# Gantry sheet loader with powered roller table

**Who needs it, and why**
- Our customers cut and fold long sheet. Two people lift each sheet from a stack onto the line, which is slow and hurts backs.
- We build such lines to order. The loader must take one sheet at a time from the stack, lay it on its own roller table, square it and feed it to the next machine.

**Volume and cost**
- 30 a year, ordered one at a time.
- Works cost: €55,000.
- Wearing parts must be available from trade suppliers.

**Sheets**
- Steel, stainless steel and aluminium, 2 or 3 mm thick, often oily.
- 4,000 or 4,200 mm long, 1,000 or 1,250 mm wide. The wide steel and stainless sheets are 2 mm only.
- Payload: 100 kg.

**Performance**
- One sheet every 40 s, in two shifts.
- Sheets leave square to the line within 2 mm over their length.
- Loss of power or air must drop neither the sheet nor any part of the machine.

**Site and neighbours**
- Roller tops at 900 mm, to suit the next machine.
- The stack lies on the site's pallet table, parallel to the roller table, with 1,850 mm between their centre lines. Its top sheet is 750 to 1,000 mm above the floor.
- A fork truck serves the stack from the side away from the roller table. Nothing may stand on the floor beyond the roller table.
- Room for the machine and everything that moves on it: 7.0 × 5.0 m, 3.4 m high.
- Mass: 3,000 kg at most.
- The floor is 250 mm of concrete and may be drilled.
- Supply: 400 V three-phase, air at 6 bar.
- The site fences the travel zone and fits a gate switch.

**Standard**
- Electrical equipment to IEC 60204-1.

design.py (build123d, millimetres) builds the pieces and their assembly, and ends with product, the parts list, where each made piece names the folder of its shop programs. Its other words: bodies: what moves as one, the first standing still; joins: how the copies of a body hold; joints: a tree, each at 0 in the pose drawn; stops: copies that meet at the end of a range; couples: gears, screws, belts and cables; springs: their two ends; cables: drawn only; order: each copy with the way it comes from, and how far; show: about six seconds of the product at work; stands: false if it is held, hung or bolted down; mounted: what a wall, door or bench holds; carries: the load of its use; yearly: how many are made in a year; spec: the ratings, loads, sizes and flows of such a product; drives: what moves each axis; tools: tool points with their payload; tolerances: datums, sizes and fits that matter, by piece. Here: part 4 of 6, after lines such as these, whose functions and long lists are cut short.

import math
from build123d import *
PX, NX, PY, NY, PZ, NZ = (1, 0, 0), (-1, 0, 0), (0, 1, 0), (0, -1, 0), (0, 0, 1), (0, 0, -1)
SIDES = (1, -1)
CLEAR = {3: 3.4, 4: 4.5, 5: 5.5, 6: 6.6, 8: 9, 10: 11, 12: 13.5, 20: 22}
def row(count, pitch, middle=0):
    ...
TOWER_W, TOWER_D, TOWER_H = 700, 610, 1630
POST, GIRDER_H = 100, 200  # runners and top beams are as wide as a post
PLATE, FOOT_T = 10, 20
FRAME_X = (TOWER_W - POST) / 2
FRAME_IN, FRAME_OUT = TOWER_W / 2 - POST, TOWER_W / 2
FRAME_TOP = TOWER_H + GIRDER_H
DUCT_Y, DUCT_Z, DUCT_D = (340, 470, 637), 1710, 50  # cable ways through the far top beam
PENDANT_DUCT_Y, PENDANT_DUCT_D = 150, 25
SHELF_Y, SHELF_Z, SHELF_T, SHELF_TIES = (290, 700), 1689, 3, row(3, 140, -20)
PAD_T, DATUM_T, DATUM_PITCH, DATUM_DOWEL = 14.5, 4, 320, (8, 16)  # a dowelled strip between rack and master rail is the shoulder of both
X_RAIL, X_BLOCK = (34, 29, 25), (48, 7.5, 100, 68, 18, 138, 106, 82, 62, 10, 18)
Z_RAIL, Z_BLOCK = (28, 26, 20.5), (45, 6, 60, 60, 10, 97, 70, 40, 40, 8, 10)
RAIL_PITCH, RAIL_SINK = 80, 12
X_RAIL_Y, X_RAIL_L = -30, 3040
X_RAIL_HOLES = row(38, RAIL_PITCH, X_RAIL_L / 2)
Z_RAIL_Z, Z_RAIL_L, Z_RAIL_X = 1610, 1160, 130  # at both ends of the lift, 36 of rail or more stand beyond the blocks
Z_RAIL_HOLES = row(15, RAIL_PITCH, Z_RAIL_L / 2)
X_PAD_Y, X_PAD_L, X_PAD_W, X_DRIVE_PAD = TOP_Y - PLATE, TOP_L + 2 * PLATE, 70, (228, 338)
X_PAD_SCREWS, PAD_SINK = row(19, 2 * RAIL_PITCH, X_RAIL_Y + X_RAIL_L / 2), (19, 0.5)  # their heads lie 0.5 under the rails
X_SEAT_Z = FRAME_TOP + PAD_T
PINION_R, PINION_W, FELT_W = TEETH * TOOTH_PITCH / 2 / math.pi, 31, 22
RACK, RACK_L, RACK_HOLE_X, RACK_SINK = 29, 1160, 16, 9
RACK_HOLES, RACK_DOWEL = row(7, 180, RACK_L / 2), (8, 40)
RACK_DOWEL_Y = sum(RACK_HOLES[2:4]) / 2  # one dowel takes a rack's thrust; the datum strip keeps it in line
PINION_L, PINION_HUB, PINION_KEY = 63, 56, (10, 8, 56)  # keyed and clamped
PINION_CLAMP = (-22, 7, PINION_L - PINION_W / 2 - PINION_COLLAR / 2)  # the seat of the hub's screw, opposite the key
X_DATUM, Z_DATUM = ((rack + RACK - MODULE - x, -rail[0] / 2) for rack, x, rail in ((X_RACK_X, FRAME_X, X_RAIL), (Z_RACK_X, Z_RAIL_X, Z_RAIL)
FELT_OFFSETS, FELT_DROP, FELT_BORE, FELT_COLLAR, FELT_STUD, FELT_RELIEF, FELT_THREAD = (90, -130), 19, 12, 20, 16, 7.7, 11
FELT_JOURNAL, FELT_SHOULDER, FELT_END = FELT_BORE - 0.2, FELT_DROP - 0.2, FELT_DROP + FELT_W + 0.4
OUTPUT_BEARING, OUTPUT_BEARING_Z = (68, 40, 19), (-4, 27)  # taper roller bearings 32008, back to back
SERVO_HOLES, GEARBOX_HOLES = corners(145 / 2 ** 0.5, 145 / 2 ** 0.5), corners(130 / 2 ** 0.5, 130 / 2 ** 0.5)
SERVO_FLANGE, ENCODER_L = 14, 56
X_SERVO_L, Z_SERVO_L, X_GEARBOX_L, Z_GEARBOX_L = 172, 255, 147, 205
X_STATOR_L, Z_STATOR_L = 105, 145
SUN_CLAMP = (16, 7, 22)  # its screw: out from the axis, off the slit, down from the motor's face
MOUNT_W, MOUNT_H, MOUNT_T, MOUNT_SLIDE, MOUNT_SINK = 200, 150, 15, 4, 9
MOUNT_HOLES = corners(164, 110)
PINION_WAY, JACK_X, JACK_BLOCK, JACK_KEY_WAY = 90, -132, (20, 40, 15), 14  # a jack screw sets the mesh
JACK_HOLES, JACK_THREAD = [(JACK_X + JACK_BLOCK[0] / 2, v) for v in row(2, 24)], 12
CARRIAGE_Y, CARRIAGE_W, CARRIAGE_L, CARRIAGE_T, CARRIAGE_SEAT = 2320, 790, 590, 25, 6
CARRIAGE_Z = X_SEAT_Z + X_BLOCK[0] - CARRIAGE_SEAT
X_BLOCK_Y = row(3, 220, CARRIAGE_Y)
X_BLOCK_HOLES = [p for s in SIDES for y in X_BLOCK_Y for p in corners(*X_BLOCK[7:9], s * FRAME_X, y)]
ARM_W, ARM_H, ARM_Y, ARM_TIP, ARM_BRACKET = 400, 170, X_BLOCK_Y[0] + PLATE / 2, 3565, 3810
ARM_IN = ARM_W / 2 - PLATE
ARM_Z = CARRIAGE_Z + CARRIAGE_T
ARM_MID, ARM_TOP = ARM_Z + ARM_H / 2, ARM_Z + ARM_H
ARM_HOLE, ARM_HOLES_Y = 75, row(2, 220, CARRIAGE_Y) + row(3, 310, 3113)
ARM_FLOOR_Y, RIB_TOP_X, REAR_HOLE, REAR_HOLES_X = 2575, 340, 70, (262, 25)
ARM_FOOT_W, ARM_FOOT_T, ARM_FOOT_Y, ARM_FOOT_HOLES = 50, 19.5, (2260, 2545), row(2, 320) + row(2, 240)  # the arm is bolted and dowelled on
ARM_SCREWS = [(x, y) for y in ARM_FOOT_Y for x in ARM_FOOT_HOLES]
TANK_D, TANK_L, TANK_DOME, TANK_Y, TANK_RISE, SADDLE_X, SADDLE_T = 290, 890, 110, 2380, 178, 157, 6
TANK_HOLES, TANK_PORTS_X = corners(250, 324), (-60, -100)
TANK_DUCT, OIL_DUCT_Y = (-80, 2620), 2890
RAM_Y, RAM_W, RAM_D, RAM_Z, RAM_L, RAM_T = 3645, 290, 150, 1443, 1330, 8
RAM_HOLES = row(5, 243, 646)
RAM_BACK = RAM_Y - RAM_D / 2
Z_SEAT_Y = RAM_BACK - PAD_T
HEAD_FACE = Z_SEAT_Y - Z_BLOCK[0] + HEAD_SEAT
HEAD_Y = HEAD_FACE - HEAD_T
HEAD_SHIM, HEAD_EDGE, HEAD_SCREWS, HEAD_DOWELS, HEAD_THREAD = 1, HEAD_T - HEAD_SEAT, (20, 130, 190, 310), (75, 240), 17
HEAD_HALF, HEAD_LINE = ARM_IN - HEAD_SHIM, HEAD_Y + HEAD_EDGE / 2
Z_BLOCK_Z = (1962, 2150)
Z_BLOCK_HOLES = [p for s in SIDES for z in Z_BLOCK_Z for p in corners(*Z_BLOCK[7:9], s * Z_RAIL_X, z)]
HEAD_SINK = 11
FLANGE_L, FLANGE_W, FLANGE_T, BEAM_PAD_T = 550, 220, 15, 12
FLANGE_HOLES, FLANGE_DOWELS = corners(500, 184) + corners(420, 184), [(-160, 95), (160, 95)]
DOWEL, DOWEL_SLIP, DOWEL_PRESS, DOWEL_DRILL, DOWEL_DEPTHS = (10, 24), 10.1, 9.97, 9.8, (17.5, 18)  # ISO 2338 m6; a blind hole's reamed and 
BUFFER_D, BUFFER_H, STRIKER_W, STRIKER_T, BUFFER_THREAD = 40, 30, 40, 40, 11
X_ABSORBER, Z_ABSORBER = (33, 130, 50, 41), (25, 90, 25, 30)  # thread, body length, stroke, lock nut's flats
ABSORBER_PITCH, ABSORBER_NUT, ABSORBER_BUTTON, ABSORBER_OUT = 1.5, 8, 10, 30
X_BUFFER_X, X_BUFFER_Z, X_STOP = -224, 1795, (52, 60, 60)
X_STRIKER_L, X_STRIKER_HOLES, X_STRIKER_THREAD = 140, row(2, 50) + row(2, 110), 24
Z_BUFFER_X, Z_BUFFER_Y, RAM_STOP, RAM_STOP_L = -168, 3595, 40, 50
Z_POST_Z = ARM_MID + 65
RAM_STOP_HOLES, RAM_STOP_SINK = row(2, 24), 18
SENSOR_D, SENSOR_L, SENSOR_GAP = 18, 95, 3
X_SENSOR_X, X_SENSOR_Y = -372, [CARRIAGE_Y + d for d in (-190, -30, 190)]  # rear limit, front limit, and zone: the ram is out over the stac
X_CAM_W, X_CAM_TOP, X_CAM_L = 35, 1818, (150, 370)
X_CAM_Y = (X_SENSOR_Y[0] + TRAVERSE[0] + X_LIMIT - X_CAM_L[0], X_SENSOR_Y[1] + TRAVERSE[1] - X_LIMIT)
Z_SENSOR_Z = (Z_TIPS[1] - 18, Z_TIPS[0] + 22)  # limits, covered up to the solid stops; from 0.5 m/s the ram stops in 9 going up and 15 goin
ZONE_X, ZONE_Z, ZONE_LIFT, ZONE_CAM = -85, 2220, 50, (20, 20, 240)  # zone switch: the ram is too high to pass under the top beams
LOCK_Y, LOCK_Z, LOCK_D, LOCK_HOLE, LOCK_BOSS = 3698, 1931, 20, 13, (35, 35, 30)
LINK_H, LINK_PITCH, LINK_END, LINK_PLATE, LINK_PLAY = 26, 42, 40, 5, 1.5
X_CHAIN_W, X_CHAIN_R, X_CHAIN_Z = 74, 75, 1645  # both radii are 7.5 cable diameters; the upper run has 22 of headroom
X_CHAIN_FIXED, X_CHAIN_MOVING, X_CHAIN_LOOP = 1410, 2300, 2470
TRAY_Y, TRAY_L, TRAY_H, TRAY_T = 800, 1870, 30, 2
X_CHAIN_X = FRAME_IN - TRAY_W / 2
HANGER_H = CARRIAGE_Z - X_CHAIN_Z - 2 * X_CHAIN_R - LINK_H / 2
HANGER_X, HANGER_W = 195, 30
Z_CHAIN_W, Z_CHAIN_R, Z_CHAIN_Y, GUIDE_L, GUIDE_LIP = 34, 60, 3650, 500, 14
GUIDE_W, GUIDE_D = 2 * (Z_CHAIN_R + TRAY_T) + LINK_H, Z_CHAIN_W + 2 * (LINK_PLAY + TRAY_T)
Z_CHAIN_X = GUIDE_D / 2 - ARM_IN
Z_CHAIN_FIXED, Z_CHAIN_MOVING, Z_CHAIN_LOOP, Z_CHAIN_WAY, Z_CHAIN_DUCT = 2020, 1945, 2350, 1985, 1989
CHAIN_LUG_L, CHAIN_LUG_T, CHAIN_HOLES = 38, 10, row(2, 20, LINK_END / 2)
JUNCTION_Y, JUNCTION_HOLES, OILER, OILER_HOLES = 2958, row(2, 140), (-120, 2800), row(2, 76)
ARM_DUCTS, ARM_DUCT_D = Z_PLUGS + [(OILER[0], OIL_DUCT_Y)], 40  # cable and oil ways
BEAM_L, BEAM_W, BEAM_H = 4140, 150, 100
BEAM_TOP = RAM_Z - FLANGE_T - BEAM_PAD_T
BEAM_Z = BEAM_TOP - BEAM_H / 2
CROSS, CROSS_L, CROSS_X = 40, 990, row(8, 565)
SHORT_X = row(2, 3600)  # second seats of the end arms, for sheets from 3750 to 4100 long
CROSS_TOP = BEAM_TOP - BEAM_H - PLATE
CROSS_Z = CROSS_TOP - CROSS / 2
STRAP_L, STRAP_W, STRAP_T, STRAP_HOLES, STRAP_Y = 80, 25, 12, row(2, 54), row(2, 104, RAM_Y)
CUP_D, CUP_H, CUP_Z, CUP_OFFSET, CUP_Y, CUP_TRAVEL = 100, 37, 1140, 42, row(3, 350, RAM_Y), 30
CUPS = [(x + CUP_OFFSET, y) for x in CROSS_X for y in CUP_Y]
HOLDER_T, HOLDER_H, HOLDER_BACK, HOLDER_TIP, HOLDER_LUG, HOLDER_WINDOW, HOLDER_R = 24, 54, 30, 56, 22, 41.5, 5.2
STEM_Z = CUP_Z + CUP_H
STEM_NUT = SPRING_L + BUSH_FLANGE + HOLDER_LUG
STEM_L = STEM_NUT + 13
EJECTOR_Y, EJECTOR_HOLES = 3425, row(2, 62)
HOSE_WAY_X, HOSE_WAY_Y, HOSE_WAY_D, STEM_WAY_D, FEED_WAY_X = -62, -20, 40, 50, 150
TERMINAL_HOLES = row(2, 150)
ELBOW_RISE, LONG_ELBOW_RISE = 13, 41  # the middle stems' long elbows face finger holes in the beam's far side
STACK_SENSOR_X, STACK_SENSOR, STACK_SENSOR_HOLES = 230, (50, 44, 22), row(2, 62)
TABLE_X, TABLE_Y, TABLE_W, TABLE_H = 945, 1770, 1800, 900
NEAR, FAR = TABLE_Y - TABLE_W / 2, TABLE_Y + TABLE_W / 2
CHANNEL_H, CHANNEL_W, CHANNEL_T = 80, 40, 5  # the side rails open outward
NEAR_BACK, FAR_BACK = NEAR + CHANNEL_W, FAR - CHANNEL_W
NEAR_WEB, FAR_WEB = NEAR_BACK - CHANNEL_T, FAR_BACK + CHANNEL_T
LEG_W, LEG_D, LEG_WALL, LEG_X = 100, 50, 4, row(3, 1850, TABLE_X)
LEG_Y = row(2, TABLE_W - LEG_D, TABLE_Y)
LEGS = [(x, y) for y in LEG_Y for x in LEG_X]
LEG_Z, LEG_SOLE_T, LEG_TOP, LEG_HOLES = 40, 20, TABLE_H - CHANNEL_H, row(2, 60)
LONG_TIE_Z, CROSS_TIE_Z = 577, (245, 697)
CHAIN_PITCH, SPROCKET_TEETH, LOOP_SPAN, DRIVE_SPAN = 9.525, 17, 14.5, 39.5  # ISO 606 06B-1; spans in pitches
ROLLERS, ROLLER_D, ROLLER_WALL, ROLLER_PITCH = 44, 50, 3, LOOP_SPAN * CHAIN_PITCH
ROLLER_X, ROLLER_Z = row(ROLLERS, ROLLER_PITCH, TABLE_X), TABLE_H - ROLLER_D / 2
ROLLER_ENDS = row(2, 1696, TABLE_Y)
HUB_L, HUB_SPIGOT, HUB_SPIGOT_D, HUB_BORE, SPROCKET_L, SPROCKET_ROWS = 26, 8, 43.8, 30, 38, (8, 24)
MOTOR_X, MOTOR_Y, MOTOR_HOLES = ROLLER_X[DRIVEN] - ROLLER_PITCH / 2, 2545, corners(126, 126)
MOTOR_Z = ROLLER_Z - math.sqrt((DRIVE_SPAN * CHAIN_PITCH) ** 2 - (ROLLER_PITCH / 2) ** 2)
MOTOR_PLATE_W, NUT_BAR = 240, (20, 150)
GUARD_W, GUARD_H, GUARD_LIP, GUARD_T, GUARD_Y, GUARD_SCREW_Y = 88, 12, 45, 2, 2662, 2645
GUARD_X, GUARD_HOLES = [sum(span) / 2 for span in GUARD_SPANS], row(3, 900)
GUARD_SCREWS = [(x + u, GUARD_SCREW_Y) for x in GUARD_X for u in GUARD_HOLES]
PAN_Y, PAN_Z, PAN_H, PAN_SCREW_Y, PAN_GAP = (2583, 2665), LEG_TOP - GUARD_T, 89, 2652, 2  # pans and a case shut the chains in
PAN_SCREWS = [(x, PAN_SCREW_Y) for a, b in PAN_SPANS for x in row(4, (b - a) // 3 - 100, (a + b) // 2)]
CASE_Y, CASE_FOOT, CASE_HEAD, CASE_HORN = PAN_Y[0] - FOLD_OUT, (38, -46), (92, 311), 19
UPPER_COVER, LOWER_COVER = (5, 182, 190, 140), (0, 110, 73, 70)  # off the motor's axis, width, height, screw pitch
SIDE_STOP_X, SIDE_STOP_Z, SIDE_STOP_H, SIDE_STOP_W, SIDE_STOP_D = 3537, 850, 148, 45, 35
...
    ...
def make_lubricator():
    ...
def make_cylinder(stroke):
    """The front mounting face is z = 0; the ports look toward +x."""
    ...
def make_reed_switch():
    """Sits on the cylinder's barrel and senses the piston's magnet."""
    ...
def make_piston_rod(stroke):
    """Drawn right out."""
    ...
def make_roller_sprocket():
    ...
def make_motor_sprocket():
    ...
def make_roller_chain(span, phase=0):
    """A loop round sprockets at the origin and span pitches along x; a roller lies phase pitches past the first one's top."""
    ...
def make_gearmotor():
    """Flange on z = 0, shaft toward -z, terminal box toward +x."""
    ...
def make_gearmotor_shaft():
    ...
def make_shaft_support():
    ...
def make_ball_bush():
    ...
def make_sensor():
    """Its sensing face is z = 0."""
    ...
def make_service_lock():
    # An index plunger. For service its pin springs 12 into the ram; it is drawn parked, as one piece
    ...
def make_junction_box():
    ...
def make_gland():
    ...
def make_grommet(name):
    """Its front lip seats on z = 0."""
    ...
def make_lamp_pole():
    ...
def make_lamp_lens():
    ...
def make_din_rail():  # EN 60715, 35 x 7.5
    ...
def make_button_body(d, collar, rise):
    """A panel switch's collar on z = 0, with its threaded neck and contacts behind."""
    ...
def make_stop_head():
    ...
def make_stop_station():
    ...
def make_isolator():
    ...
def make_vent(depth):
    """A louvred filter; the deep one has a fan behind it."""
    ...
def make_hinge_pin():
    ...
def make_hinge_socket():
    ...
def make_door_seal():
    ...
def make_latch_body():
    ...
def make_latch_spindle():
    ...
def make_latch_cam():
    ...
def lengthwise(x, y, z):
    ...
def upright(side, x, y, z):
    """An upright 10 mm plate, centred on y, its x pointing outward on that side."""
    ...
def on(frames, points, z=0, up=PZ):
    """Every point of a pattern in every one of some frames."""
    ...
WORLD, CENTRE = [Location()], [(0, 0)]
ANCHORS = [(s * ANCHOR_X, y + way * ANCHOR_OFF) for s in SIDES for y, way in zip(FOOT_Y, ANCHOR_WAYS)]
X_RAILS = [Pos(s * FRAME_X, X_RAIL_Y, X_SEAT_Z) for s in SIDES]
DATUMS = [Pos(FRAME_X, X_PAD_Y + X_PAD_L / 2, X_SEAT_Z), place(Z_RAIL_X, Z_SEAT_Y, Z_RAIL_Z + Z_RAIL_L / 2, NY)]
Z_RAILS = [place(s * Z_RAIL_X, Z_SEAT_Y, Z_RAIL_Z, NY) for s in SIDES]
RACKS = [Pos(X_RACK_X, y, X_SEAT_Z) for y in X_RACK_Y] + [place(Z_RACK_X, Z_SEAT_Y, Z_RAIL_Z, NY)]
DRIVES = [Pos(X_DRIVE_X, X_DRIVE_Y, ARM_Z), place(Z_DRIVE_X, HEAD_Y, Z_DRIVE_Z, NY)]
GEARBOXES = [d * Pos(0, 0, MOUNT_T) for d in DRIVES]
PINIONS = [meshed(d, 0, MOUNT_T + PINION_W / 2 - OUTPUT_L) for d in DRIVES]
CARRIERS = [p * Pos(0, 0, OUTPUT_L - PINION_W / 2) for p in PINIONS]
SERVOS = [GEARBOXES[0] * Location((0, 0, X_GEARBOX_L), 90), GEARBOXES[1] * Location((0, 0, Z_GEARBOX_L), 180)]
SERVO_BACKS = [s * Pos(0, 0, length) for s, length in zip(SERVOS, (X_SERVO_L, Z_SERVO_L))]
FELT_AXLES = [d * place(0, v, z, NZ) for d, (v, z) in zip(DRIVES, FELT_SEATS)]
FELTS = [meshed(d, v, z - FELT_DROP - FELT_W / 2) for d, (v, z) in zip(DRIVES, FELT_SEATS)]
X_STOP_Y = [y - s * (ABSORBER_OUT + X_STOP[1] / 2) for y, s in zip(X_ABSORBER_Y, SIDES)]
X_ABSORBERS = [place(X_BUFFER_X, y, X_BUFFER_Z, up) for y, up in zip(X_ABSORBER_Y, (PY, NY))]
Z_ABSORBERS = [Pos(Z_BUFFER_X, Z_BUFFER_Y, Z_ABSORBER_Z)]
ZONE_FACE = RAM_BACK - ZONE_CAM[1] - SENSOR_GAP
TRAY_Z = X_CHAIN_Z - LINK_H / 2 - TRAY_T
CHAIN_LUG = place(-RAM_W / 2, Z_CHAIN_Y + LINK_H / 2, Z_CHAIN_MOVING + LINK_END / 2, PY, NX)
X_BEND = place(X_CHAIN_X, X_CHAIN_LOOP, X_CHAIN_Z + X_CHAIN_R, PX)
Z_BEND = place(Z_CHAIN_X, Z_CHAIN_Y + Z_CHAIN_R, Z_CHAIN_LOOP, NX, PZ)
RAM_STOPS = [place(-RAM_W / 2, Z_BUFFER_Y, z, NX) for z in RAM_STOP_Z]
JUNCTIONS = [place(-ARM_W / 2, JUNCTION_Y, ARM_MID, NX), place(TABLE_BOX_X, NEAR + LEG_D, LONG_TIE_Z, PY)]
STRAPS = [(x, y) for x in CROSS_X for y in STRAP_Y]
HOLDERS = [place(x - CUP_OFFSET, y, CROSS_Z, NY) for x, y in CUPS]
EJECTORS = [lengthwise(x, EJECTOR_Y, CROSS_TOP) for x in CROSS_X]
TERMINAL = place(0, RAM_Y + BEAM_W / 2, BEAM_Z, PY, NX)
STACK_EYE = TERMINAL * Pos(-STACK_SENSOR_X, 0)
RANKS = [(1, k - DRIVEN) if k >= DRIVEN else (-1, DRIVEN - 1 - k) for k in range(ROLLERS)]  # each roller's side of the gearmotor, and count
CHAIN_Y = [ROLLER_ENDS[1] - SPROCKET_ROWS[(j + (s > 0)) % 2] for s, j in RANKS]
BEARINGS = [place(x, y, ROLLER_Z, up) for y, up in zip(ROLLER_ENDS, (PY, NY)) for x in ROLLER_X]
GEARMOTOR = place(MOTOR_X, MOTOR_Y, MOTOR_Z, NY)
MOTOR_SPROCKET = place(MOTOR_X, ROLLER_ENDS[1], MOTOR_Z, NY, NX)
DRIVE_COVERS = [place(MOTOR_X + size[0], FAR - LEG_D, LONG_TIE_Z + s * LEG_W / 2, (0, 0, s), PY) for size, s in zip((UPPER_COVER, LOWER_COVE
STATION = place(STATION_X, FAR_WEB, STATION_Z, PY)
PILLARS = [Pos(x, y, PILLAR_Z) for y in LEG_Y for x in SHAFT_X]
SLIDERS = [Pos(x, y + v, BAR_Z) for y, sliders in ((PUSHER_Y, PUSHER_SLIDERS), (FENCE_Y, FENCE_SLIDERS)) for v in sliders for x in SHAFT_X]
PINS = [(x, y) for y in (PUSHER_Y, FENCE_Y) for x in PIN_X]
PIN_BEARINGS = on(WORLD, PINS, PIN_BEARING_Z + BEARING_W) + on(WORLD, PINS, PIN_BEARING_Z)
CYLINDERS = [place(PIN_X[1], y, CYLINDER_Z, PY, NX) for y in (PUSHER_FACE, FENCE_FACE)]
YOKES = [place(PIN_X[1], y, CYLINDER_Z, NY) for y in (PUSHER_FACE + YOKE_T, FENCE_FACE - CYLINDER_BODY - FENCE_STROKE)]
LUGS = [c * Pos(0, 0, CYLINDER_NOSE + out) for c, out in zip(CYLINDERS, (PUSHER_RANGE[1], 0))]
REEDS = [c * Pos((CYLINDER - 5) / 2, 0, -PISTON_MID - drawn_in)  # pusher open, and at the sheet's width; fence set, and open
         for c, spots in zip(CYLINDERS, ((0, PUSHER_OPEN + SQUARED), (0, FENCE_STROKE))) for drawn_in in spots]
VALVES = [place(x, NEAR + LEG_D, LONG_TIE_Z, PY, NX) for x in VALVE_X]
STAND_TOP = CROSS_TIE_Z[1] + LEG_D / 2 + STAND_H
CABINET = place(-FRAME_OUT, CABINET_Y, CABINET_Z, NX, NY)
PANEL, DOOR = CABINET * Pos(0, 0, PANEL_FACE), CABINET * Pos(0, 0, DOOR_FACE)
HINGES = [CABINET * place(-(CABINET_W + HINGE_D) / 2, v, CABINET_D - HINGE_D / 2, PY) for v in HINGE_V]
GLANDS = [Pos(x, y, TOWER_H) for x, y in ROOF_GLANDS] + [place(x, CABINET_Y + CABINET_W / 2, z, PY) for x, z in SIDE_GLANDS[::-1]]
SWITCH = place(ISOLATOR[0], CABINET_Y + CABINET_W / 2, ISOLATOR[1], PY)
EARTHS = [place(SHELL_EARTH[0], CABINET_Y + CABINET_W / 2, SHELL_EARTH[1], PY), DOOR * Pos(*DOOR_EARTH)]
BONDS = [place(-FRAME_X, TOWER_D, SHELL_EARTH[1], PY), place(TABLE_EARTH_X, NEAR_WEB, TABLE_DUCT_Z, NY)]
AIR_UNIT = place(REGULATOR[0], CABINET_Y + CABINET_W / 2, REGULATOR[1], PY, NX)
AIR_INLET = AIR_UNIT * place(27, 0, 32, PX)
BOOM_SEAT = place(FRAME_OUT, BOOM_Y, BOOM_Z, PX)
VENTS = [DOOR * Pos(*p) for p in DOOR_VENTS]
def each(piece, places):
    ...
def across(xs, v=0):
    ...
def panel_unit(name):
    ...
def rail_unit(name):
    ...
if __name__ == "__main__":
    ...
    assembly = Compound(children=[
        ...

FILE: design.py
        Pos(FRAME_X, X_PAD_Y + X_PAD_L / 2, FRAME_TOP) * make_x_drive_pad(),  # X drive pad-1
        Pos(-FRAME_X, X_PAD_Y + X_PAD_L / 2, FRAME_TOP) * make_x_rail_pad(),  # X rail pad-1
        *each(make_sunk_screw(8, 30), [Pos(s * FRAME_X, y, X_SEAT_Z - PAD_SINK[1]) for s in SIDES for y in X_PAD_SCREWS]),  # Pad screw
        DATUMS[0] * make_x_datum_strip(),  # X datum strip-1
        DATUMS[1] * make_z_datum_strip(),  # Z datum strip-1
        *each(make_dowel(*DATUM_DOWEL), on(DATUMS[:1], datum_dowels(X_DATUM, X_PAD_L), DATUM_T - DATUM_DOWEL[1])),  # Datum dowel
        *each(make_dowel(*DATUM_DOWEL), on(DATUMS[1:], datum_dowels(Z_DATUM, Z_RAIL_L), DATUM_T - DATUM_DOWEL[1])),  # Datum dowel
        *each(make_x_stop(), [Pos(-FRAME_IN, y, X_BUFFER_Z) for y in X_STOP_Y]),  # X stop
        *each(make_absorber(X_ABSORBER), X_ABSORBERS),  # X absorber
        *each(make_plunger(X_ABSORBER), X_ABSORBERS),  # X plunger
        *each(make_nut(X_ABSORBER[0], X_ABSORBER[3], ABSORBER_NUT), on(X_ABSORBERS, CENTRE, -ABSORBER_OUT)),  # X absorber nut
        Pos(-FRAME_OUT - X_CAM_W, X_CAM_Y[0], X_CAM_TOP - PLATE) * make_rear_cam(),  # Rear cam-1
        Pos(-FRAME_OUT - X_CAM_W, X_CAM_Y[1], X_CAM_TOP - PLATE) * make_front_cam(),  # Front cam-1
        Pos(X_CHAIN_X, TRAY_Y + TRAY_L / 2, TRAY_Z) * make_chain_tray(),  # Chain tray-1
        Pos(0, 0, SHELF_Z) * make_cable_shelf(),  # Cable shelf-1
        *each(make_grommet("Duct"), [place(s * POST / 2 - FRAME_X, y, DUCT_Z, (s, 0, 0)) for s in SIDES for y in DUCT_Y]),  # Duct grommet
        *each(make_grommet("Pendant"), [place(x, PENDANT_DUCT_Y, BOOM_Z, up) for x, up in ((-FRAME_IN, PX), (-FRAME_OUT, NX), (FRAME_IN, NX))] + [BOOM_SEAT]),  # Pendant grommet
        *each(make_anchor(), on(WORLD, ANCHORS)),  # Anchor
        *each(ring(37, 21, 3), on(WORLD, ANCHORS, FOOT_T)),  # Anchor washer
        *each(make_nut(20, 30, 18), on(WORLD, ANCHORS, FOOT_T + 3)),  # Anchor nut
        *each(make_profile_rail(X_RAIL, X_RAIL_L, X_RAIL_HOLES), X_RAILS),  # X rail

        *each(make_cap_screw(8, 30), on(X_RAILS, [(0, y) for y in X_RAIL_HOLES], X_RAIL[1] - RAIL_SINK)),  # X rail screw
        *each(make_rack(), RACKS),  # Rack
        *each(make_cap_screw(8, 30), on(RACKS, [(RACK_HOLE_X, y) for y in RACK_HOLES], RACK - RACK_SINK)),  # Rack screw
        *each(make_dowel(*RACK_DOWEL), on(RACKS, [(RACK_HOLE_X, RACK_DOWEL_Y)], RACK - RACK_DOWEL[1])),  # Rack dowel

        *each(make_guide_block(X_RAIL, X_BLOCK), [Pos(s * FRAME_X, y, X_SEAT_Z) for y in X_BLOCK_Y for s in SIDES]),  # X block
        *each(make_cap_screw(10, 35), on(WORLD, X_BLOCK_HOLES, ARM_Z)),  # X block screw
        Pos(0, CARRIAGE_Y, CARRIAGE_Z) * make_carriage_plate(),  # Carriage plate-1
        upright(1, 0, X_BLOCK_Y[0], ARM_Z) * make_arm_rear_plate(),  # Arm rear plate-1
        *each(make_arm_rib(), [upright(s, ARM_W / 2, y, ARM_Z) for s in SIDES for y in X_BLOCK_Y[1:]]),  # Arm rib
        place(ARM_IN, ARM_Y, ARM_Z, PX) * make_arm_near_side(),  # Arm near side-1
        place(-ARM_W / 2, ARM_Y, ARM_Z, PX) * make_arm_far_side(),  # Arm far side-1
        Pos(0, ARM_FLOOR_Y, ARM_Z) * make_arm_floor(),  # Arm floor-1
        Pos(0, ARM_Y, ARM_TOP - PLATE) * make_arm_top(),  # Arm top-1
        place(0, HEAD_FACE, ARM_Z, NY) * make_head_plate(),  # Head plate-1
        *each(make_head_shim(), [place(x, HEAD_LINE, ARM_Z, PX) for x in (HEAD_HALF, -ARM_IN)]),  # Head shim
        *each(make_cap_screw(10, 25), [place(s * ARM_W / 2, HEAD_LINE, ARM_Z + z, (s, 0, 0)) for s in SIDES for z in HEAD_SCREWS]),  # Head screw
        *each(make_dowel(*DOWEL), [place(s * ARM_W / 2, HEAD_LINE, ARM_Z + z, (-s, 0, 0)) for s in SIDES for z in HEAD_DOWELS]),  # Head dowel
        *each(make_arm_foot(), [Pos(0, y, ARM_Z) for y in ARM_FOOT_Y]),  # Arm foot
        *each(make_dowel(*DOWEL), [Pos(0, y, ARM_Z - DOWEL[1] / 2) for y in ARM_FOOT_Y]),  # Arm dowel
        *each(make_cap_screw(12, 45), on(WORLD, ARM_SCREWS, CARRIAGE_Z, NZ)),  # Arm screw
        Pos(X_BUFFER_X, CARRIAGE_Y, CARRIAGE_Z) * make_x_striker(),  # X striker-1
        *each(make_cap_screw(12, 45), [Pos(X_BUFFER_X, CARRIAGE_Y + y, ARM_Z) for y in X_STRIKER_HOLES]),  # Striker screw
        Pos(-ARM_IN, Z_BUFFER_Y, ARM_MID) * make_z_striker(),  # Z striker-1
        place(-ARM_IN, LOCK_Y, LOCK_Z, PX) * make_lock_boss(),  # Lock boss-1
        Pos(-ARM_IN, Z_BUFFER_Y, Z_POST_Z) * make_absorber_post(),  # Absorber post-1
        *each(make_absorber(Z_ABSORBER), Z_ABSORBERS),  # Z absorber
        *each(make_plunger(Z_ABSORBER), Z_ABSORBERS),  # Z plunger
        *each(make_nut(Z_ABSORBER[0], Z_ABSORBER[3], ABSORBER_NUT), on(Z_ABSORBERS, CENTRE, -ABSORBER_OUT)),  # Z absorber nut
        place(Z_BUFFER_X, Z_BUFFER_Y, ARM_MID - STRIKER_T / 2, NZ) * make_buffer(),  # Buffer-1
        Pos(HANGER_X, X_CHAIN_MOVING, CARRIAGE_Z - HANGER_H) * make_chain_hanger(),  # Chain hanger-1
        place(-ARM_IN, Z_CHAIN_Y + Z_CHAIN_R, Z_CHAIN_FIXED + GUIDE_L / 2, PX) * make_chain_guide(),  # Chain guide-1
        CHAIN_LUG * make_chain_lug(),  # Chain lug-1
        *each(make_jack_block(), on(DRIVES, [(JACK_X, 0)])),  # Jack block
        *each(make_cap_screw(5, 25), on(DRIVES, JACK_HOLES, JACK_BLOCK[2])),  # Jack block screw
        *each(make_set_screw(6, 30), on(DRIVES, [(-MOUNT_W / 2 - 30, 0)], JACK_BLOCK[2] / 2, NX)),  # Jack screw
        *each(make_gearbox_plate(), DRIVES),  # Gearbox plate
        *each(ring(20, 10.5, 2), on(DRIVES, MOUNT_HOLES, MOUNT_T)),  # Gearbox plate washer
        *each(make_cap_screw(10, 35), on(DRIVES, MOUNT_HOLES, MOUNT_T + 2)),  # Gearbox plate screw
        *each(make_cap_screw(8, 16), on(DRIVES, GEARBOX_HOLES, MOUNT_SINK, NZ)),  # Gearbox screw
        GEARBOXES[0] * make_gearbox(X_GEARBOX_L),  # X gearbox-1
        CARRIERS[0] * make_planet_carrier(X_GEARBOX_L),  # X planet carrier-1
        GEARBOXES[0] * make_sun_shaft(X_GEARBOX_L),  # X sun shaft-1
        *each(ring(*OUTPUT_BEARING), [GEARBOXES[0] * Pos(0, 0, z) for z in OUTPUT_BEARING_Z]),  # X output bearing
        GEARBOXES[1] * make_gearbox(Z_GEARBOX_L),  # Z gearbox-1
        CARRIERS[1] * make_planet_carrier(Z_GEARBOX_L),  # Z planet carrier-1
        GEARBOXES[1] * make_sun_shaft(Z_GEARBOX_L),  # Z sun shaft-1
        *each(ring(*OUTPUT_BEARING), [GEARBOXES[1] * Pos(0, 0, z) for z in OUTPUT_BEARING_Z]),  # Z output bearing
        *each(make_cap_screw(6, 20), [g * place(*SUN_CLAMP[:2], length - SUN_CLAMP[2], PY) for g, length in zip(GEARBOXES, (X_GEARBOX_L, Z_GEARBOX_L))]),  # Hub screw
        *each(make_pinion(), PINIONS),  # Pinion
        *each(make_cap_screw(6, 20), [p * place(*PINION_CLAMP, PY) for p in PINIONS]),  # Hub screw
        *each(make_key(*PINION_KEY), on(PINIONS, [(11, 0)], (PINION_L - PINION_W) / 2)),  # Pinion key
        *each(make_pinion_washer(), on(PINIONS, CENTRE, -PINION_W / 2, NZ)),  # Pinion washer
        *each(make_sunk_screw(10, 25), on(PINIONS, CENTRE, -PINION_W / 2 - 8, NZ)),  # Pinion screw
        SERVOS[0] * make_servo(X_SERVO_L),  # X servo-1
        SERVOS[0] * Pos(0, 0, 32) * ring(112, 69.5, X_STATOR_L),  # X stator-1
        SERVOS[0] * make_servo_rotor(X_SERVO_L, X_STATOR_L),  # X rotor-1
        *each(ring(52, 25, 15), [SERVOS[0] * Pos(0, 0, 4), SERVO_BACKS[0] * Pos(0, 0, -19)]),  # X rotor bearing
        SERVO_BACKS[0] * Pos(0, 0, 2) * ring(48, 9.1, 28),  # X encoder-1
        SERVOS[1] * make_servo(Z_SERVO_L),  # Z servo-1
        SERVOS[1] * Pos(0, 0, 32) * ring(112, 69.5, Z_STATOR_L),  # Z stator-1
        SERVOS[1] * make_servo_rotor(Z_SERVO_L, Z_STATOR_L),  # Z rotor-1
        *each(ring(52, 25, 15), [SERVOS[1] * Pos(0, 0, 4), SERVO_BACKS[1] * Pos(0, 0, -19)]),  # Z rotor bearing
        SERVO_BACKS[1] * Pos(0, 0, -64) * ring(112, 32.2, 45),  # Z brake-1
        SERVO_BACKS[1] * Pos(0, 0, 2) * ring(48, 9.1, 28),  # Z encoder-1
        *each(make_cap_screw(8, 30), on(SERVOS, SERVO_HOLES, SERVO_FLANGE)),  # Servo screw
        *each(make_felt_axle(), FELT_AXLES),  # Felt axle
        *each(make_felt_pinion(), FELTS),  # Felt pinion
        *each(ring(15, 5.3, 1.2), on(FELT_AXLES, CENTRE, FELT_END)),  # Felt washer
        *each(make_cap_screw(5, 10), on(FELT_AXLES, CENTRE, FELT_END + 1.2)),  # Felt screw
        *each(make_oil_fitting(), on(FELT_AXLES, CENTRE, -FELT_STUD, NZ)),  # Oil fitting
        *each(make_grommet("Arm"), on(WORLD, ARM_DUCTS, ARM_TOP) + [place(-ARM_W / 2, Z_CHAIN_Y + 2 * Z_CHAIN_R, Z_CHAIN_DUCT, NX)]),  # Arm grommet
        *each(make_grommet("Arm side"), [Pos(*TANK_DUCT, ARM_TOP)] + [place(-ARM_W / 2, ARM_HOLES_Y[k], ARM_MID, NX) for k in (0, 1, 2, 4)]),  # Arm side grommet
        place(REAR_HOLES_X[1], ARM_Y - PLATE, ARM_MID, NY) * make_grommet("Arm rear"),  # Arm rear grommet-1
        Pos(*OILER, ARM_TOP) * make_lubricator(),  # Lubricator-1
        *each(make_cap_screw(5, 12), on([Pos(*OILER)], across(OILER_HOLES), ARM_TOP + 4)),  # Lubricator screw
        Pos(0, TANK_Y, ARM_TOP) * make_tank(),  # Tank-1
        *each(make_cap_screw(10, 16), on([Pos(0, TANK_Y)], TANK_HOLES, ARM_TOP + SADDLE_T)),  # Tank screw
        *each(make_sensor(), [Pos(X_SENSOR_X, y, X_CAM_TOP + SENSOR_GAP) for y in X_SENSOR_Y]),  # Sensor
        *each(make_sensor(), [place(-RAM_W / 2 - RAM_STOP - SENSOR_GAP, Z_BUFFER_Y, z, NX) for z in Z_SENSOR_Z] + [place(ZONE_X, ZONE_FACE, ZONE_Z, NY)]),  # Sensor
        *each(make_sensor(), [place(x, SHEET_SENSOR_Y, SHEET_SENSOR_Z, NZ) for x in (TABLE_X, EDGE_SENSOR_X)]),  # Sensor
        *each(make_nut(SENSOR_D, 24, 4), [place(X_SENSOR_X, y, CARRIAGE_Z + CARRIAGE_SEAT, NZ) for y in X_SENSOR_Y]),  # Sensor nut
        *each(make_nut(SENSOR_D, 24, 4), [place(-ARM_W / 2, Z_BUFFER_Y, z, NX) for z in Z_SENSOR_Z] + [place(ZONE_X, HEAD_Y, ZONE_Z, NY)]),  # Sensor nut
        *each(make_nut(SENSOR_D, 24, 4), [Pos(TABLE_X, SHEET_SENSOR_Y, STAND_TOP), Pos(EDGE_SENSOR_X, SHEET_SENSOR_Y, LEG_TOP + SENSOR_ARM_T)]),  # Sensor nut
        place(-ARM_W / 2, LOCK_Y, LOCK_Z, NX) * make_service_lock(),  # Service lock-1
        *each(make_junction_box(), JUNCTIONS),  # Junction box
        *each(make_cap_screw(4, 10), on(JUNCTIONS, across(JUNCTION_HOLES), 4)),  # Junction box screw
        X_BEND * Pos(0, -X_CHAIN_R) * make_chain_run(X_CHAIN_W, X_CHAIN_LOOP - X_CHAIN_FIXED, -1, 5, HANGER_X - X_CHAIN_X),  # X chain fixed run-1
        X_BEND * make_chain_bend(X_CHAIN_W, X_CHAIN_R),  # X chain bend-1
        X_BEND * Pos(0, X_CHAIN_R) * make_chain_run(X_CHAIN_W, X_CHAIN_LOOP - X_CHAIN_MOVING, 1, CLEAR[5], HANGER_X - X_CHAIN_X),  # X chain moving run-1
        Z_BEND * Pos(0, Z_CHAIN_R) * make_chain_run(Z_CHAIN_W, Z_CHAIN_LOOP - Z_CHAIN_FIXED, 1, 5),  # Z chain fixed run-1
        Z_BEND * make_chain_bend(Z_CHAIN_W, Z_CHAIN_R),  # Z chain bend-1
        Z_BEND * Pos(0, -Z_CHAIN_R) * make_chain_run(Z_CHAIN_W, Z_CHAIN_LOOP - Z_CHAIN_MOVING, 1, 5),  # Z chain moving run-1
        *each(make_button_screw(5, 8), [place(HANGER_X, X_CHAIN_FIXED + y, TRAY_Z, NZ) for y in CHAIN_HOLES]),  # Fixed link screw
        *each(make_button_screw(5, 8), [place(Z_CHAIN_X, Z_CHAIN_Y + Z_CHAIN_R + GUIDE_W / 2, Z_CHAIN_FIXED + z, PY) for z in CHAIN_HOLES]),  # Fixed link screw
        *each(make_button_screw(5, 12), [place(HANGER_X, X_CHAIN_MOVING + y, CARRIAGE_Z - HANGER_H - LINK_PLATE, NZ) for y in CHAIN_HOLES]),  # Hanger screw
        *each(make_button_screw(5, 16), [place(Z_CHAIN_X, Z_CHAIN_Y + LINK_H / 2 + CHAIN_LUG_T, Z_CHAIN_MOVING + z, PY) for z in CHAIN_HOLES]),  # Lug screw

        Pos(0, RAM_Y, RAM_Z - FLANGE_T) * make_ram_foot(),  # Ram foot-1
        *each(make_ram_face(), [place(0, y, RAM_Z, NY) for y in (RAM_BACK + RAM_T, RAM_BACK + RAM_D)]),  # Ram face
        place(RAM_W / 2 - RAM_T, RAM_Y, RAM_Z, PX) * make_ram_near_side(),  # Ram near side-1
        place(-RAM_W / 2, RAM_Y, RAM_Z, PX) * make_ram_far_side(),  # Ram far side-1
        Pos(0, RAM_Y, RAM_Z + RAM_L - RAM_T) * make_ram_cap(),  # Ram cap-1
        place(Z_RAIL_X, RAM_BACK, Z_RAIL_Z + Z_RAIL_L / 2, NY) * make_z_drive_pad(),  # Z drive pad-1
        place(-Z_RAIL_X, RAM_BACK, Z_RAIL_Z + Z_RAIL_L / 2, NY) * make_z_rail_pad(),  # Z rail pad-1
        Pos(ZONE_X - ZONE_CAM[0] / 2, RAM_BACK - ZONE_CAM[1], ZONE_Z - ZONE_LIFT - ZONE_CAM[2]) * make_zone_cam(),  # Zone cam-1
        *each(make_profile_rail(Z_RAIL, Z_RAIL_L, Z_RAIL_HOLES), Z_RAILS),  # Z rail
        *each(make_cap_screw(8, 25), on(Z_RAILS, [(0, y) for y in Z_RAIL_HOLES], Z_RAIL[1] - RAIL_SINK)),  # Z rail screw
        *each(make_guide_block(Z_RAIL, Z_BLOCK), [place(s * Z_RAIL_X, Z_SEAT_Y, z, NY) for z in Z_BLOCK_Z for s in SIDES]),  # Z block
        *each(make_cap_screw(8, 20), [place(x, HEAD_Y + HEAD_SINK, z, NY) for x, z in Z_BLOCK_HOLES]),  # Z block screw
        *each(make_ram_stop(), RAM_STOPS),  # Ram stop
        *each(make_sunk_screw(8, 50), on(RAM_STOPS, [(0, y) for y in RAM_STOP_HOLES], RAM_STOP)),  # Ram stop screw
        place(-RAM_W / 2, RAM_Y, RAM_Z + RAM_HOLES[1], NX) * make_grommet("Ram side"),  # Ram side grommet-1
        place(0, RAM_BACK + RAM_D, RAM_Z + RAM_HOLES[0], PY) * make_grommet("Ram face"),  # Ram face grommet-1

        Pos(-BEAM_L / 2, RAM_Y, BEAM_Z) * make_suction_beam(),  # Suction beam-1
        *each(make_suction_beam_cap(), [place(s * BEAM_L / 2, RAM_Y, BEAM_Z, (s, 0, 0)) for s in SIDES]),  # Suction beam cap
        Pos(0, RAM_Y, BEAM_TOP) * make_beam_flange(),  # Beam flange-1
        *each(make_dowel(*DOWEL), on([Pos(0, RAM_Y)], FLANGE_DOWELS, BEAM_TOP)),  # Dowel
        *each(ring(25.4, 13, 3.4), on([Pos(0, RAM_Y)], FLANGE_HOLES, RAM_Z)),  # Flange washer
        *each(make_cap_screw(12, 30), on([Pos(0, RAM_Y)], FLANGE_HOLES, RAM_Z + 3.4)),  # Flange screw
        *each(make_clamp_pad(), on(WORLD, STRAPS + [(x, y) for x in SHORT_X for y in STRAP_Y], CROSS_TOP)),  # Clamp pad
        *each(make_clamp_strap(), on(WORLD, STRAPS, CROSS_TOP - CROSS - STRAP_T)),  # Clamp strap
        *each(make_cap_screw(8, 60), on(on(WORLD, STRAPS), across(STRAP_HOLES), CROSS_TOP - CROSS - STRAP_T, NZ)),  # Clamp screw
        *each(make_cross_arm(), [lengthwise(x, RAM_Y - CROSS_L / 2, CROSS_Z) for x in CROSS_X]),  # Cross arm
        *each(make_tube_plug(), [place(x, RAM_Y + s * CROSS_L / 2, CROSS_Z, (0, s, 0)) for s in SIDES for x in CROSS_X]),  # Tube plug
        *each(make_cup_holder(), HOLDERS),  # Cup holder
        *each(make_set_screw(6, 10), on(HOLDERS, [(-CROSS / 2 - 10, 0)], 0, NX)),  # Holder screw
        *each(make_stem_bush(), on(WORLD, CUPS, CROSS_Z - HOLDER_LUG / 2)),  # Stem bush
        *each(make_cup_stem(), on(WORLD, CUPS, STEM_Z)),  # Cup stem
        *each(make_cup_spring(), on(WORLD, CUPS, STEM_Z)),  # Cup spring
        *each(make_nut(10, 16, 5), on(WORLD, CUPS, STEM_Z + STEM_NUT) + on(WORLD, CUPS, STEM_Z + STEM_NUT + 5)),  # Stem nut
        *each(make_cup(), on(WORLD, CUPS, CUP_Z)),  # Cup
        *each(make_hose_elbow(ELBOW_RISE), [place(x, y, STEM_Z + STEM_L, PZ, (0, RAM_Y - y, 0)) for x, y in CUPS if y != RAM_Y]),  # Hose elbow
        *each(make_hose_elbow(LONG_ELBOW_RISE), [lengthwise(x, y, STEM_Z + STEM_L) for x, y in CUPS if y == RAM_Y]),  # Long elbow
        *each(make_ejector(), EJECTORS),  # Ejector
        *each(make_cap_screw(3, 8), on(EJECTORS, across(EJECTOR_HOLES), 4)),  # Ejector screw
        TERMINAL * make_valve_terminal(),  # Valve terminal-1
        *each(make_cap_screw(4, 10), on([TERMINAL], across(TERMINAL_HOLES, -34), 4)),  # Valve terminal screw
        STACK_EYE * make_stack_sensor(),  # Stack sensor-1
        *each(make_cap_screw(4, 10), on([STACK_EYE], across(STACK_SENSOR_HOLES), 4)),  # Stack sensor screw
        *each(make_grommet("Feed"), on([TERMINAL], across(row(2, 2 * FEED_WAY_X) + [-x - CUP_OFFSET for x in CROSS_X]))),  # Feed grommet
        *each(make_grommet("Beam"), [place(x + HOSE_WAY_X, RAM_Y + HOSE_WAY_Y, BEAM_TOP - BEAM_H, NZ) for x in CROSS_X]),  # Beam grommet

        *each(make_leg(), [place(x, y, LEG_Z + LEG_SOLE_T, PY, PZ) for x, y in LEGS]),  # Leg
        *each(make_leg_sole(), on(WORLD, LEGS, LEG_Z)),  # Leg sole
        *each(make_leg_cap(), on(WORLD, LEGS, LEG_TOP - PLATE)),  # Leg cap
        *each(make_levelling_foot(), on(WORLD, LEGS)),  # Levelling foot
        *each(make_nut(20, 30, 10), on(WORLD, LEGS, LEG_Z, NZ)),  # Foot nut
        *each(make_long_tie(), [Pos(LEG_X[0] + LEG_W / 2, y, LONG_TIE_Z) for y in LEG_Y]),  # Long tie
        Pos(LEG_X[1] + LEG_W / 2, LEG_Y[0], LONG_TIE_Z) * make_valve_tie(),  # Valve tie-1
        Pos(LEG_X[1] + LEG_W / 2, LEG_Y[1], LONG_TIE_Z) * make_pillar_tie(),  # Pillar tie-1
        *each(make_cross_tie(), [lengthwise(x, NEAR + LEG_D, z) for z in CROSS_TIE_Z for x in LEG_X]),  # Cross tie
        place(TABLE_X, NEAR_BACK, LEG_TOP, PZ, NX) * make_near_side_rail(),  # Near side rail-1
        Pos(TABLE_X, FAR_BACK, LEG_TOP) * make_far_side_rail(),  # Far side rail-1
        *each(make_cap_screw(8, 16), on(on(WORLD, LEGS), across(LEG_HOLES), LEG_TOP + CHANNEL_T)),  # Side rail screw
        *each(make_grommet("Table"), [place(x, NEAR_WEB, TABLE_DUCT_Z, NY) for x, _ in SIDE_GLANDS] + [place(STATION_DUCT_X, FAR_WEB, TABLE_DUCT_Z, PY)]),  # Table grommet
        *each(make_cable_rest(), on(WORLD, across(REST_X, NEAR_BACK), REST_Z)),  # Cable rest
        *each(make_roller_tube(), [place(x, ROLLER_ENDS[0] + HUB_L, ROLLER_Z, PY) for x in ROLLER_X]),  # Roller tube
        *each(make_roller_hub(), BEARINGS[:ROLLERS]),  # Roller hub
        *each(make_roller_sprocket(), [b * Rot(0, 0, 180 * j) for b, (_, j) in zip(BEARINGS[ROLLERS:], RANKS)]),  # Roller sprocket
        *each(make_bearing_outer(), BEARINGS),  # Bearing outer ring
        *each(make_bearing_inner(), BEARINGS),  # Bearing inner ring
        *each(make_roller_axle(), [place(x, NEAR_BACK, ROLLER_Z, PY) for x in ROLLER_X]),  # Roller axle
        *each(make_button_screw(8, 20), [place(x, y, ROLLER_Z, up) for y, up in ((NEAR_WEB, NY), (FAR_WEB, PY)) for x in ROLLER_X]),  # Axle screw
        *each(make_roller_chain(LOOP_SPAN), [place(x - s * ROLLER_PITCH, y, ROLLER_Z, (0, s * (-1) ** j, 0), (s, 0, 0)) for x, y, (s, j) in zip(ROLLER_X, CHAIN_Y, RANKS) if j]),  # Chain loop
        *each(make_roller_chain(DRIVE_SPAN, 0.25), [place(x, y, ROLLER_Z, (0, s, 0), (MOTOR_X - x, 0, MOTOR_Z - ROLLER_Z)) for x, y, (s, j) in zip(ROLLER_X, CHAIN_Y, RANKS) if not j]),  # Drive chain
        place(GUARD_X[0], GUARD_Y, TABLE_H + GUARD_H, PZ, NY) * make_left_guard(),  # Left guard-1
        place(GUARD_X[1], GUARD_Y, TABLE_H + GUARD_H, PZ, NY) * make_chain_guard(),  # Chain guard-1
        place(GUARD_X[2], GUARD_Y, TABLE_H + GUARD_H, PZ, NY) * make_right_guard(),  # Right guard-1
        *each(ring(10, 5.3, GUARD_H - GUARD_T), on(WORLD, GUARD_SCREWS, TABLE_H)),  # Guard spacer
        *each(make_button_screw(5, 20), on(WORLD, GUARD_SCREWS, TABLE_H + GUARD_H)),  # Guard screw
        Pos(0, 0, PAN_Z) * make_left_pan(),  # Left pan-1

        Pos(0, 0, PAN_Z) * make_middle_pan(),  # Middle pan-1
        Pos(0, 0, PAN_Z) * make_right_pan(),  # Right pan-1
        *each(make_button_screw(5, 8), on(WORLD, PAN_SCREWS, PAN_Z, NZ)),  # Pan screw
        place(MOTOR_X, CASE_Y, MOTOR_Z, PY, NX) * make_drive_guard(),  # Drive guard-1
        DRIVE_COVERS[0] * make_upper_drive_cover(),  # Upper drive cover-1
        DRIVE_COVERS[1] * make_lower_drive_cover(),  # Lower drive cover-1
        *each(make_cap_screw(4, 8), [c * Pos(LEG_D / 2, v, GUARD_T) for c, size in zip(DRIVE_COVERS, (UPPER_COVER, LOWER_COVER)) for v in row(2, size[3])]),  # Drive cover screw
        GEARMOTOR * Pos(0, 0, -PLATE) * make_motor_plate(),  # Motor plate-1
        *each(make_motor_cheek(), [place(x - PLATE / 2, (MOTOR_Y + PLATE + FAR - LEG_D) / 2, LONG_TIE_Z, PX) for x in row(2, MOTOR_PLATE_W - 30, MOTOR_X)]),  # Motor cheek
        GEARMOTOR * make_gearmotor(),  # Gearmotor-1
        GEARMOTOR * Rot(0, 0, 180) * make_gearmotor_shaft(),  # Gearmotor shaft-1
        *each(make_cap_screw(8, 35), on([GEARMOTOR], MOTOR_HOLES, 12)),  # Gearmotor screw
        *each(make_nut_bar(), on([GEARMOTOR], [(u, 0) for u, _ in MOTOR_HOLES[::2]], -PLATE, NZ)),  # Nut bar
        MOTOR_SPROCKET * make_motor_sprocket(),  # Motor sprocket-1
        GEARMOTOR * Rot(0, 0, 180) * Pos(6.5, 0, -48) * make_key(6, 6, 32),  # Sprocket key-1
        MOTOR_SPROCKET * place(0, 20, 40, PY) * make_set_screw(6, 10),  # Sprocket screw-1
        lengthwise(TABLE_X, SHEET_SENSOR_Y - STAND_HOLE, STAND_TOP) * make_sensor_stand(),  # Sensor stand-1
        Pos(EDGE_SENSOR_X, NEAR_BACK, LEG_TOP) * make_sensor_arm(),  # Sensor arm-1
        place(SIDE_STOP_X, NEAR_WEB, STOP_PLATE_Z, NY) * make_side_stop_pad(),  # Side stop pad-1
        place(SIDE_STOP_X, NEAR, STOP_PLATE_Z, NY) * make_side_stop_plate(),  # Side stop plate-1
        place(SIDE_STOP_X, NEAR - STOP_PLATE_T, SIDE_STOP_Z, NY, PZ) * make_side_stop(),  # Side stop-1
        place(SIDE_STOP_X + STOP_SLOT_U, NEAR - STOP_PLATE_T, STOP_PLATE_Z, NY) * make_cap_screw(5, 12),  # Side stop screw-1
        place(SIDE_STOP_X, NEAR_BACK, STOP_PLATE_Z, PY) * make_cap_screw(5, 45),  # Side stop back screw-1
        STATION * make_stop_station(),  # Stop station-1
        STATION * Pos(0, 0, 64) * make_stop_head(),  # Stop station head-1
        *each(make_cap_screw(5, 10), on([STATION], across(STATION_HOLES), 4)),  # Stop station screw

        *each(make_shaft_pillar(), PILLARS),  # Shaft pillar
        *each(make_cap_screw(12, 25), on(PILLARS, CENTRE, -LEG_WALL, NZ)),  # Pillar screw
        *each(make_shaft_support(), on(PILLARS, CENTRE, PILLAR_H)),  # Shaft support
        *each(make_cap_screw(6, 20), on(PILLARS, across(SUPPORT_HOLES), PILLAR_H + 12)),  # Support screw
        *each(make_cap_screw(6, 35), on(PILLARS, [(-19, 0)], PILLAR_H + 54, NX)),  # Support clamp screw
        *each(make_guide_shaft(), [place(x, TABLE_Y - SHAFT_L / 2, SHAFT_Z, PY) for x in SHAFT_X]),  # Guide shaft
        *each(make_ball_bush(), SLIDERS),  # Ball bush
        *each(make_cap_screw(8, 30), on(SLIDERS, SLIDER_HOLES, BAR_T)),  # Ball bush screw
        Pos(PIN_X[1], PUSHER_Y, BAR_Z) * make_pusher_bar(),  # Pusher bar-1
        Pos(PIN_X[1], FENCE_Y, BAR_Z) * make_fence_bar(),  # Fence bar-1
        *each(make_rod_lug(), LUGS),  # Rod lug
        *each(make_pin_post(), on(WORLD, PINS, BAR_Z + BAR_T)),  # Pin post
        *each(make_alignment_pin(), on(WORLD, PINS, PIN_Z)),  # Alignment pin
        *each(make_bearing_outer(), PIN_BEARINGS),  # Pin bearing outer ring
        *each(make_bearing_inner(), PIN_BEARINGS),  # Pin bearing inner ring
        *each(ring(20, 10.5, 2), on(WORLD, PINS, PIN_POST_TOP)),  # Pin washer
        *each(make_cap_screw(10, 16), on(WORLD, PINS, PIN_POST_TOP + 2)),  # Pin top screw
        *each(make_cap_screw(12, 35), on(WORLD, PINS, BAR_Z, NZ)),  # Pin screw
        CYLINDERS[0] * make_cylinder(PUSHER_STROKE),  # Pusher cylinder-1
        CYLINDERS[0] * Pos(0, 0, PUSHER_RANGE[0]) * make_piston_rod(PUSHER_STROKE),  # Pusher rod-1
        CYLINDERS[1] * make_cylinder(FENCE_STROKE),  # Fence cylinder-1
        CYLINDERS[1] * Pos(0, 0, -FENCE_STROKE) * make_piston_rod(FENCE_STROKE),  # Fence rod-1
        *each(make_reed_switch(), REEDS[:2]),  # Pusher switch
        *each(make_reed_switch(), REEDS[2:]),  # Fence switch
        *each(make_nut(12, 18, 6), on(LUGS, CENTRE, LUG_T) + on(LUGS, CENTRE, LUG_T + 6)),  # Rod nut
        *each(make_cylinder_yoke(), YOKES),  # Cylinder yoke
        *each(make_cap_screw(6, 25), on([CYLINDERS[0], YOKES[1]], CYLINDER_HOLES, YOKE_T)),  # Cylinder screw
        *each(make_set_screw(8, 12), on(YOKES, [(x - PIN_X[1], SHAFT_Z - CYLINDER_Z + SHAFT_D / 2 + 12) for x in SHAFT_X], YOKE_T / 2, PY)),  # Yoke screw
        VALVES[0] * make_solenoid_valve(1),  # Dump valve-1
        *each(make_solenoid_valve(2), VALVES[1:]),  # Solenoid valve
        *each(make_cap_screw(4, 30), on(VALVES, across(VALVE_HOLES, -13), 22)),  # Valve screw

        CABINET * make_cabinet_shell(),  # Cabinet shell-1
        Pos(-FRAME_OUT - CABINET_D / 2, CABINET_Y, TOWER_H - CABINET_H) * make_cabinet_floor(),  # Cabinet floor-1
        Pos(-FRAME_OUT - CABINET_D / 2, CABINET_Y, TOWER_H - SHEET) * make_cabinet_roof(),  # Cabinet roof-1
        DOOR * make_cabinet_door(),  # Cabinet door-1
        *each(make_door_end(), [DOOR * place(0, s * (CABINET_H / 2 - SHEET), -DOOR_D / 2, (0, s, 0)) for s in SIDES]),  # Door end
        *each(make_cabinet_frame(), [CABINET * Pos(0, 0, CABINET_D), DOOR * Pos(0, 0, -DOOR_D - SHEET)]),  # Cabinet frame
        DOOR * place(0, 0, -DOOR_D - SHEET, NZ) * make_door_seal(),  # Door seal-1
        place(BUMPER_X, NEAR_WEB, TABLE_DUCT_Z, NY) * make_door_bumper(),  # Door bumper-1
        *each(make_hinge_pin(), HINGES),  # Hinge pin
        *each(make_hinge_socket(), HINGES),  # Hinge socket
        DOOR * Pos(*DOOR_LATCH) * make_latch_body(),  # Latch body-1
        DOOR * Pos(*DOOR_LATCH) * make_latch_spindle(),  # Latch spindle-1
        DOOR * Pos(*DOOR_LATCH, -LATCH_GRIP) * make_latch_cam(),  # Latch cam-1
        DOOR * place(*DOOR_LATCH, -LATCH_GRIP - 3, NZ) * make_cap_screw(6, 12),  # Latch screw-1
        SWITCH * make_isolator(),  # Isolator-1
        VENTS[0] * make_vent(55),  # Filter fan-1
        VENTS[1] * make_vent(15),  # Outlet filter-1
        *each(make_cap_screw(4, 8), on(VENTS, VENT_HOLES, -SHEET, NZ)),  # Vent screw
        *each(make_standoff(6, 10, STANDOFF), on([CABINET], CABINET_HOLES, SHEET)),  # Standoff
        PANEL * Pos(0, 0, -PANEL_T) * make_mounting_panel(),  # Mounting panel-1
        *each(make_cap_screw(6, 12), on([PANEL], CABINET_HOLES)),  # Panel screw
        panel_unit("X amplifier"),  # X amplifier-1
        panel_unit("Z amplifier"),  # Z amplifier-1
        panel_unit("Inverter"),  # Inverter-1
        panel_unit("Braking resistor"),  # Braking resistor-1
        panel_unit("Mains filter"),  # Mains filter-1
        panel_unit("Brake module"),  # Brake module-1
        *each(make_cap_screw(4, 10), on([PANEL], [(u, y) for u, v, _, h, _ in PANEL_UNITS.values() for y in row(2, h + 16, v)], 4)),  # Unit screw
        *each(make_din_rail(), on([PANEL], [(0, v) for v in DIN_V])),  # DIN rail
        *each(make_cap_screw(4, 8), on([PANEL], [(u, v) for v in DIN_V for u in DIN_HOLES], 1)),  # DIN rail screw
        rail_unit("PLC"),  # PLC-1
        rail_unit("Safety relay"),  # Safety relay-1
        rail_unit("Power supply"),  # Power supply-1
        rail_unit("Contactor pair"),  # Contactor pair-1
        rail_unit("Breaker"),  # Breaker-1
        rail_unit("Terminal strip"),  # Terminal strip-1
        rail_unit("Branch breakers"),  # Branch breakers-1
        *each(make_standoff(3, 5.5, BOARD_RISE), on([PANEL * Pos(*BOARD_AT)], BOARD_HOLES)),  # Board pillar
        PANEL * Pos(*BOARD_AT, BOARD_RISE) * make_relay_board(),  # Relay board-1
        *each(make_cap_screw(3, 6), on([PANEL * Pos(*BOARD_AT)], BOARD_HOLES, BOARD_RISE + BOARD[2])),  # Board screw
        *each(make_cap_screw(6, 16), EARTHS),  # Earth screw
        *each(ring(11, 6.4, 0.7), on(EARTHS, CENTRE, -SHEET, NZ)),  # Toothed washer
        *each(make_nut(6, 10, 5.2), on(EARTHS, CENTRE, -SHEET - 0.7, NZ)),  # Earth nut
        *each(ring(10, 5.3, 0.6), BONDS),  # Bond washer
        *each(make_cap_screw(5, 8), on(BONDS, CENTRE, 0.6)),  # Bond screw
        *each(make_gland(), GLANDS[:-1]),  # Gland
        GLANDS[-1] * make_button_body(20, 34, 45),  # Mains inlet-1
        Pos(*LAMP, TOWER_H) * make_lamp_pole(),  # Lamp pole-1
        Pos(*LAMP, TOWER_H + LAMP_H - 90) * make_lamp_lens(),  # Lamp lens-1
        *each(make_nut(20, 26, 5), on(GLANDS + [Pos(*LAMP, TOWER_H)], CENTRE, -SHEET, NZ)),  # Gland nut
        AIR_UNIT * make_regulator(),  # Air regulator-1
        *each(make_cap_screw(5, 12), on([AIR_UNIT], across(REGULATOR_HOLES), 4)),  # Regulator screw
        *each(make_nut(5, 8, 4.7), on([AIR_UNIT], across(REGULATOR_HOLES), -SHEET, NZ)),  # Regulator nut
        AIR_INLET * make_air_elbow(),  # Air elbow-1
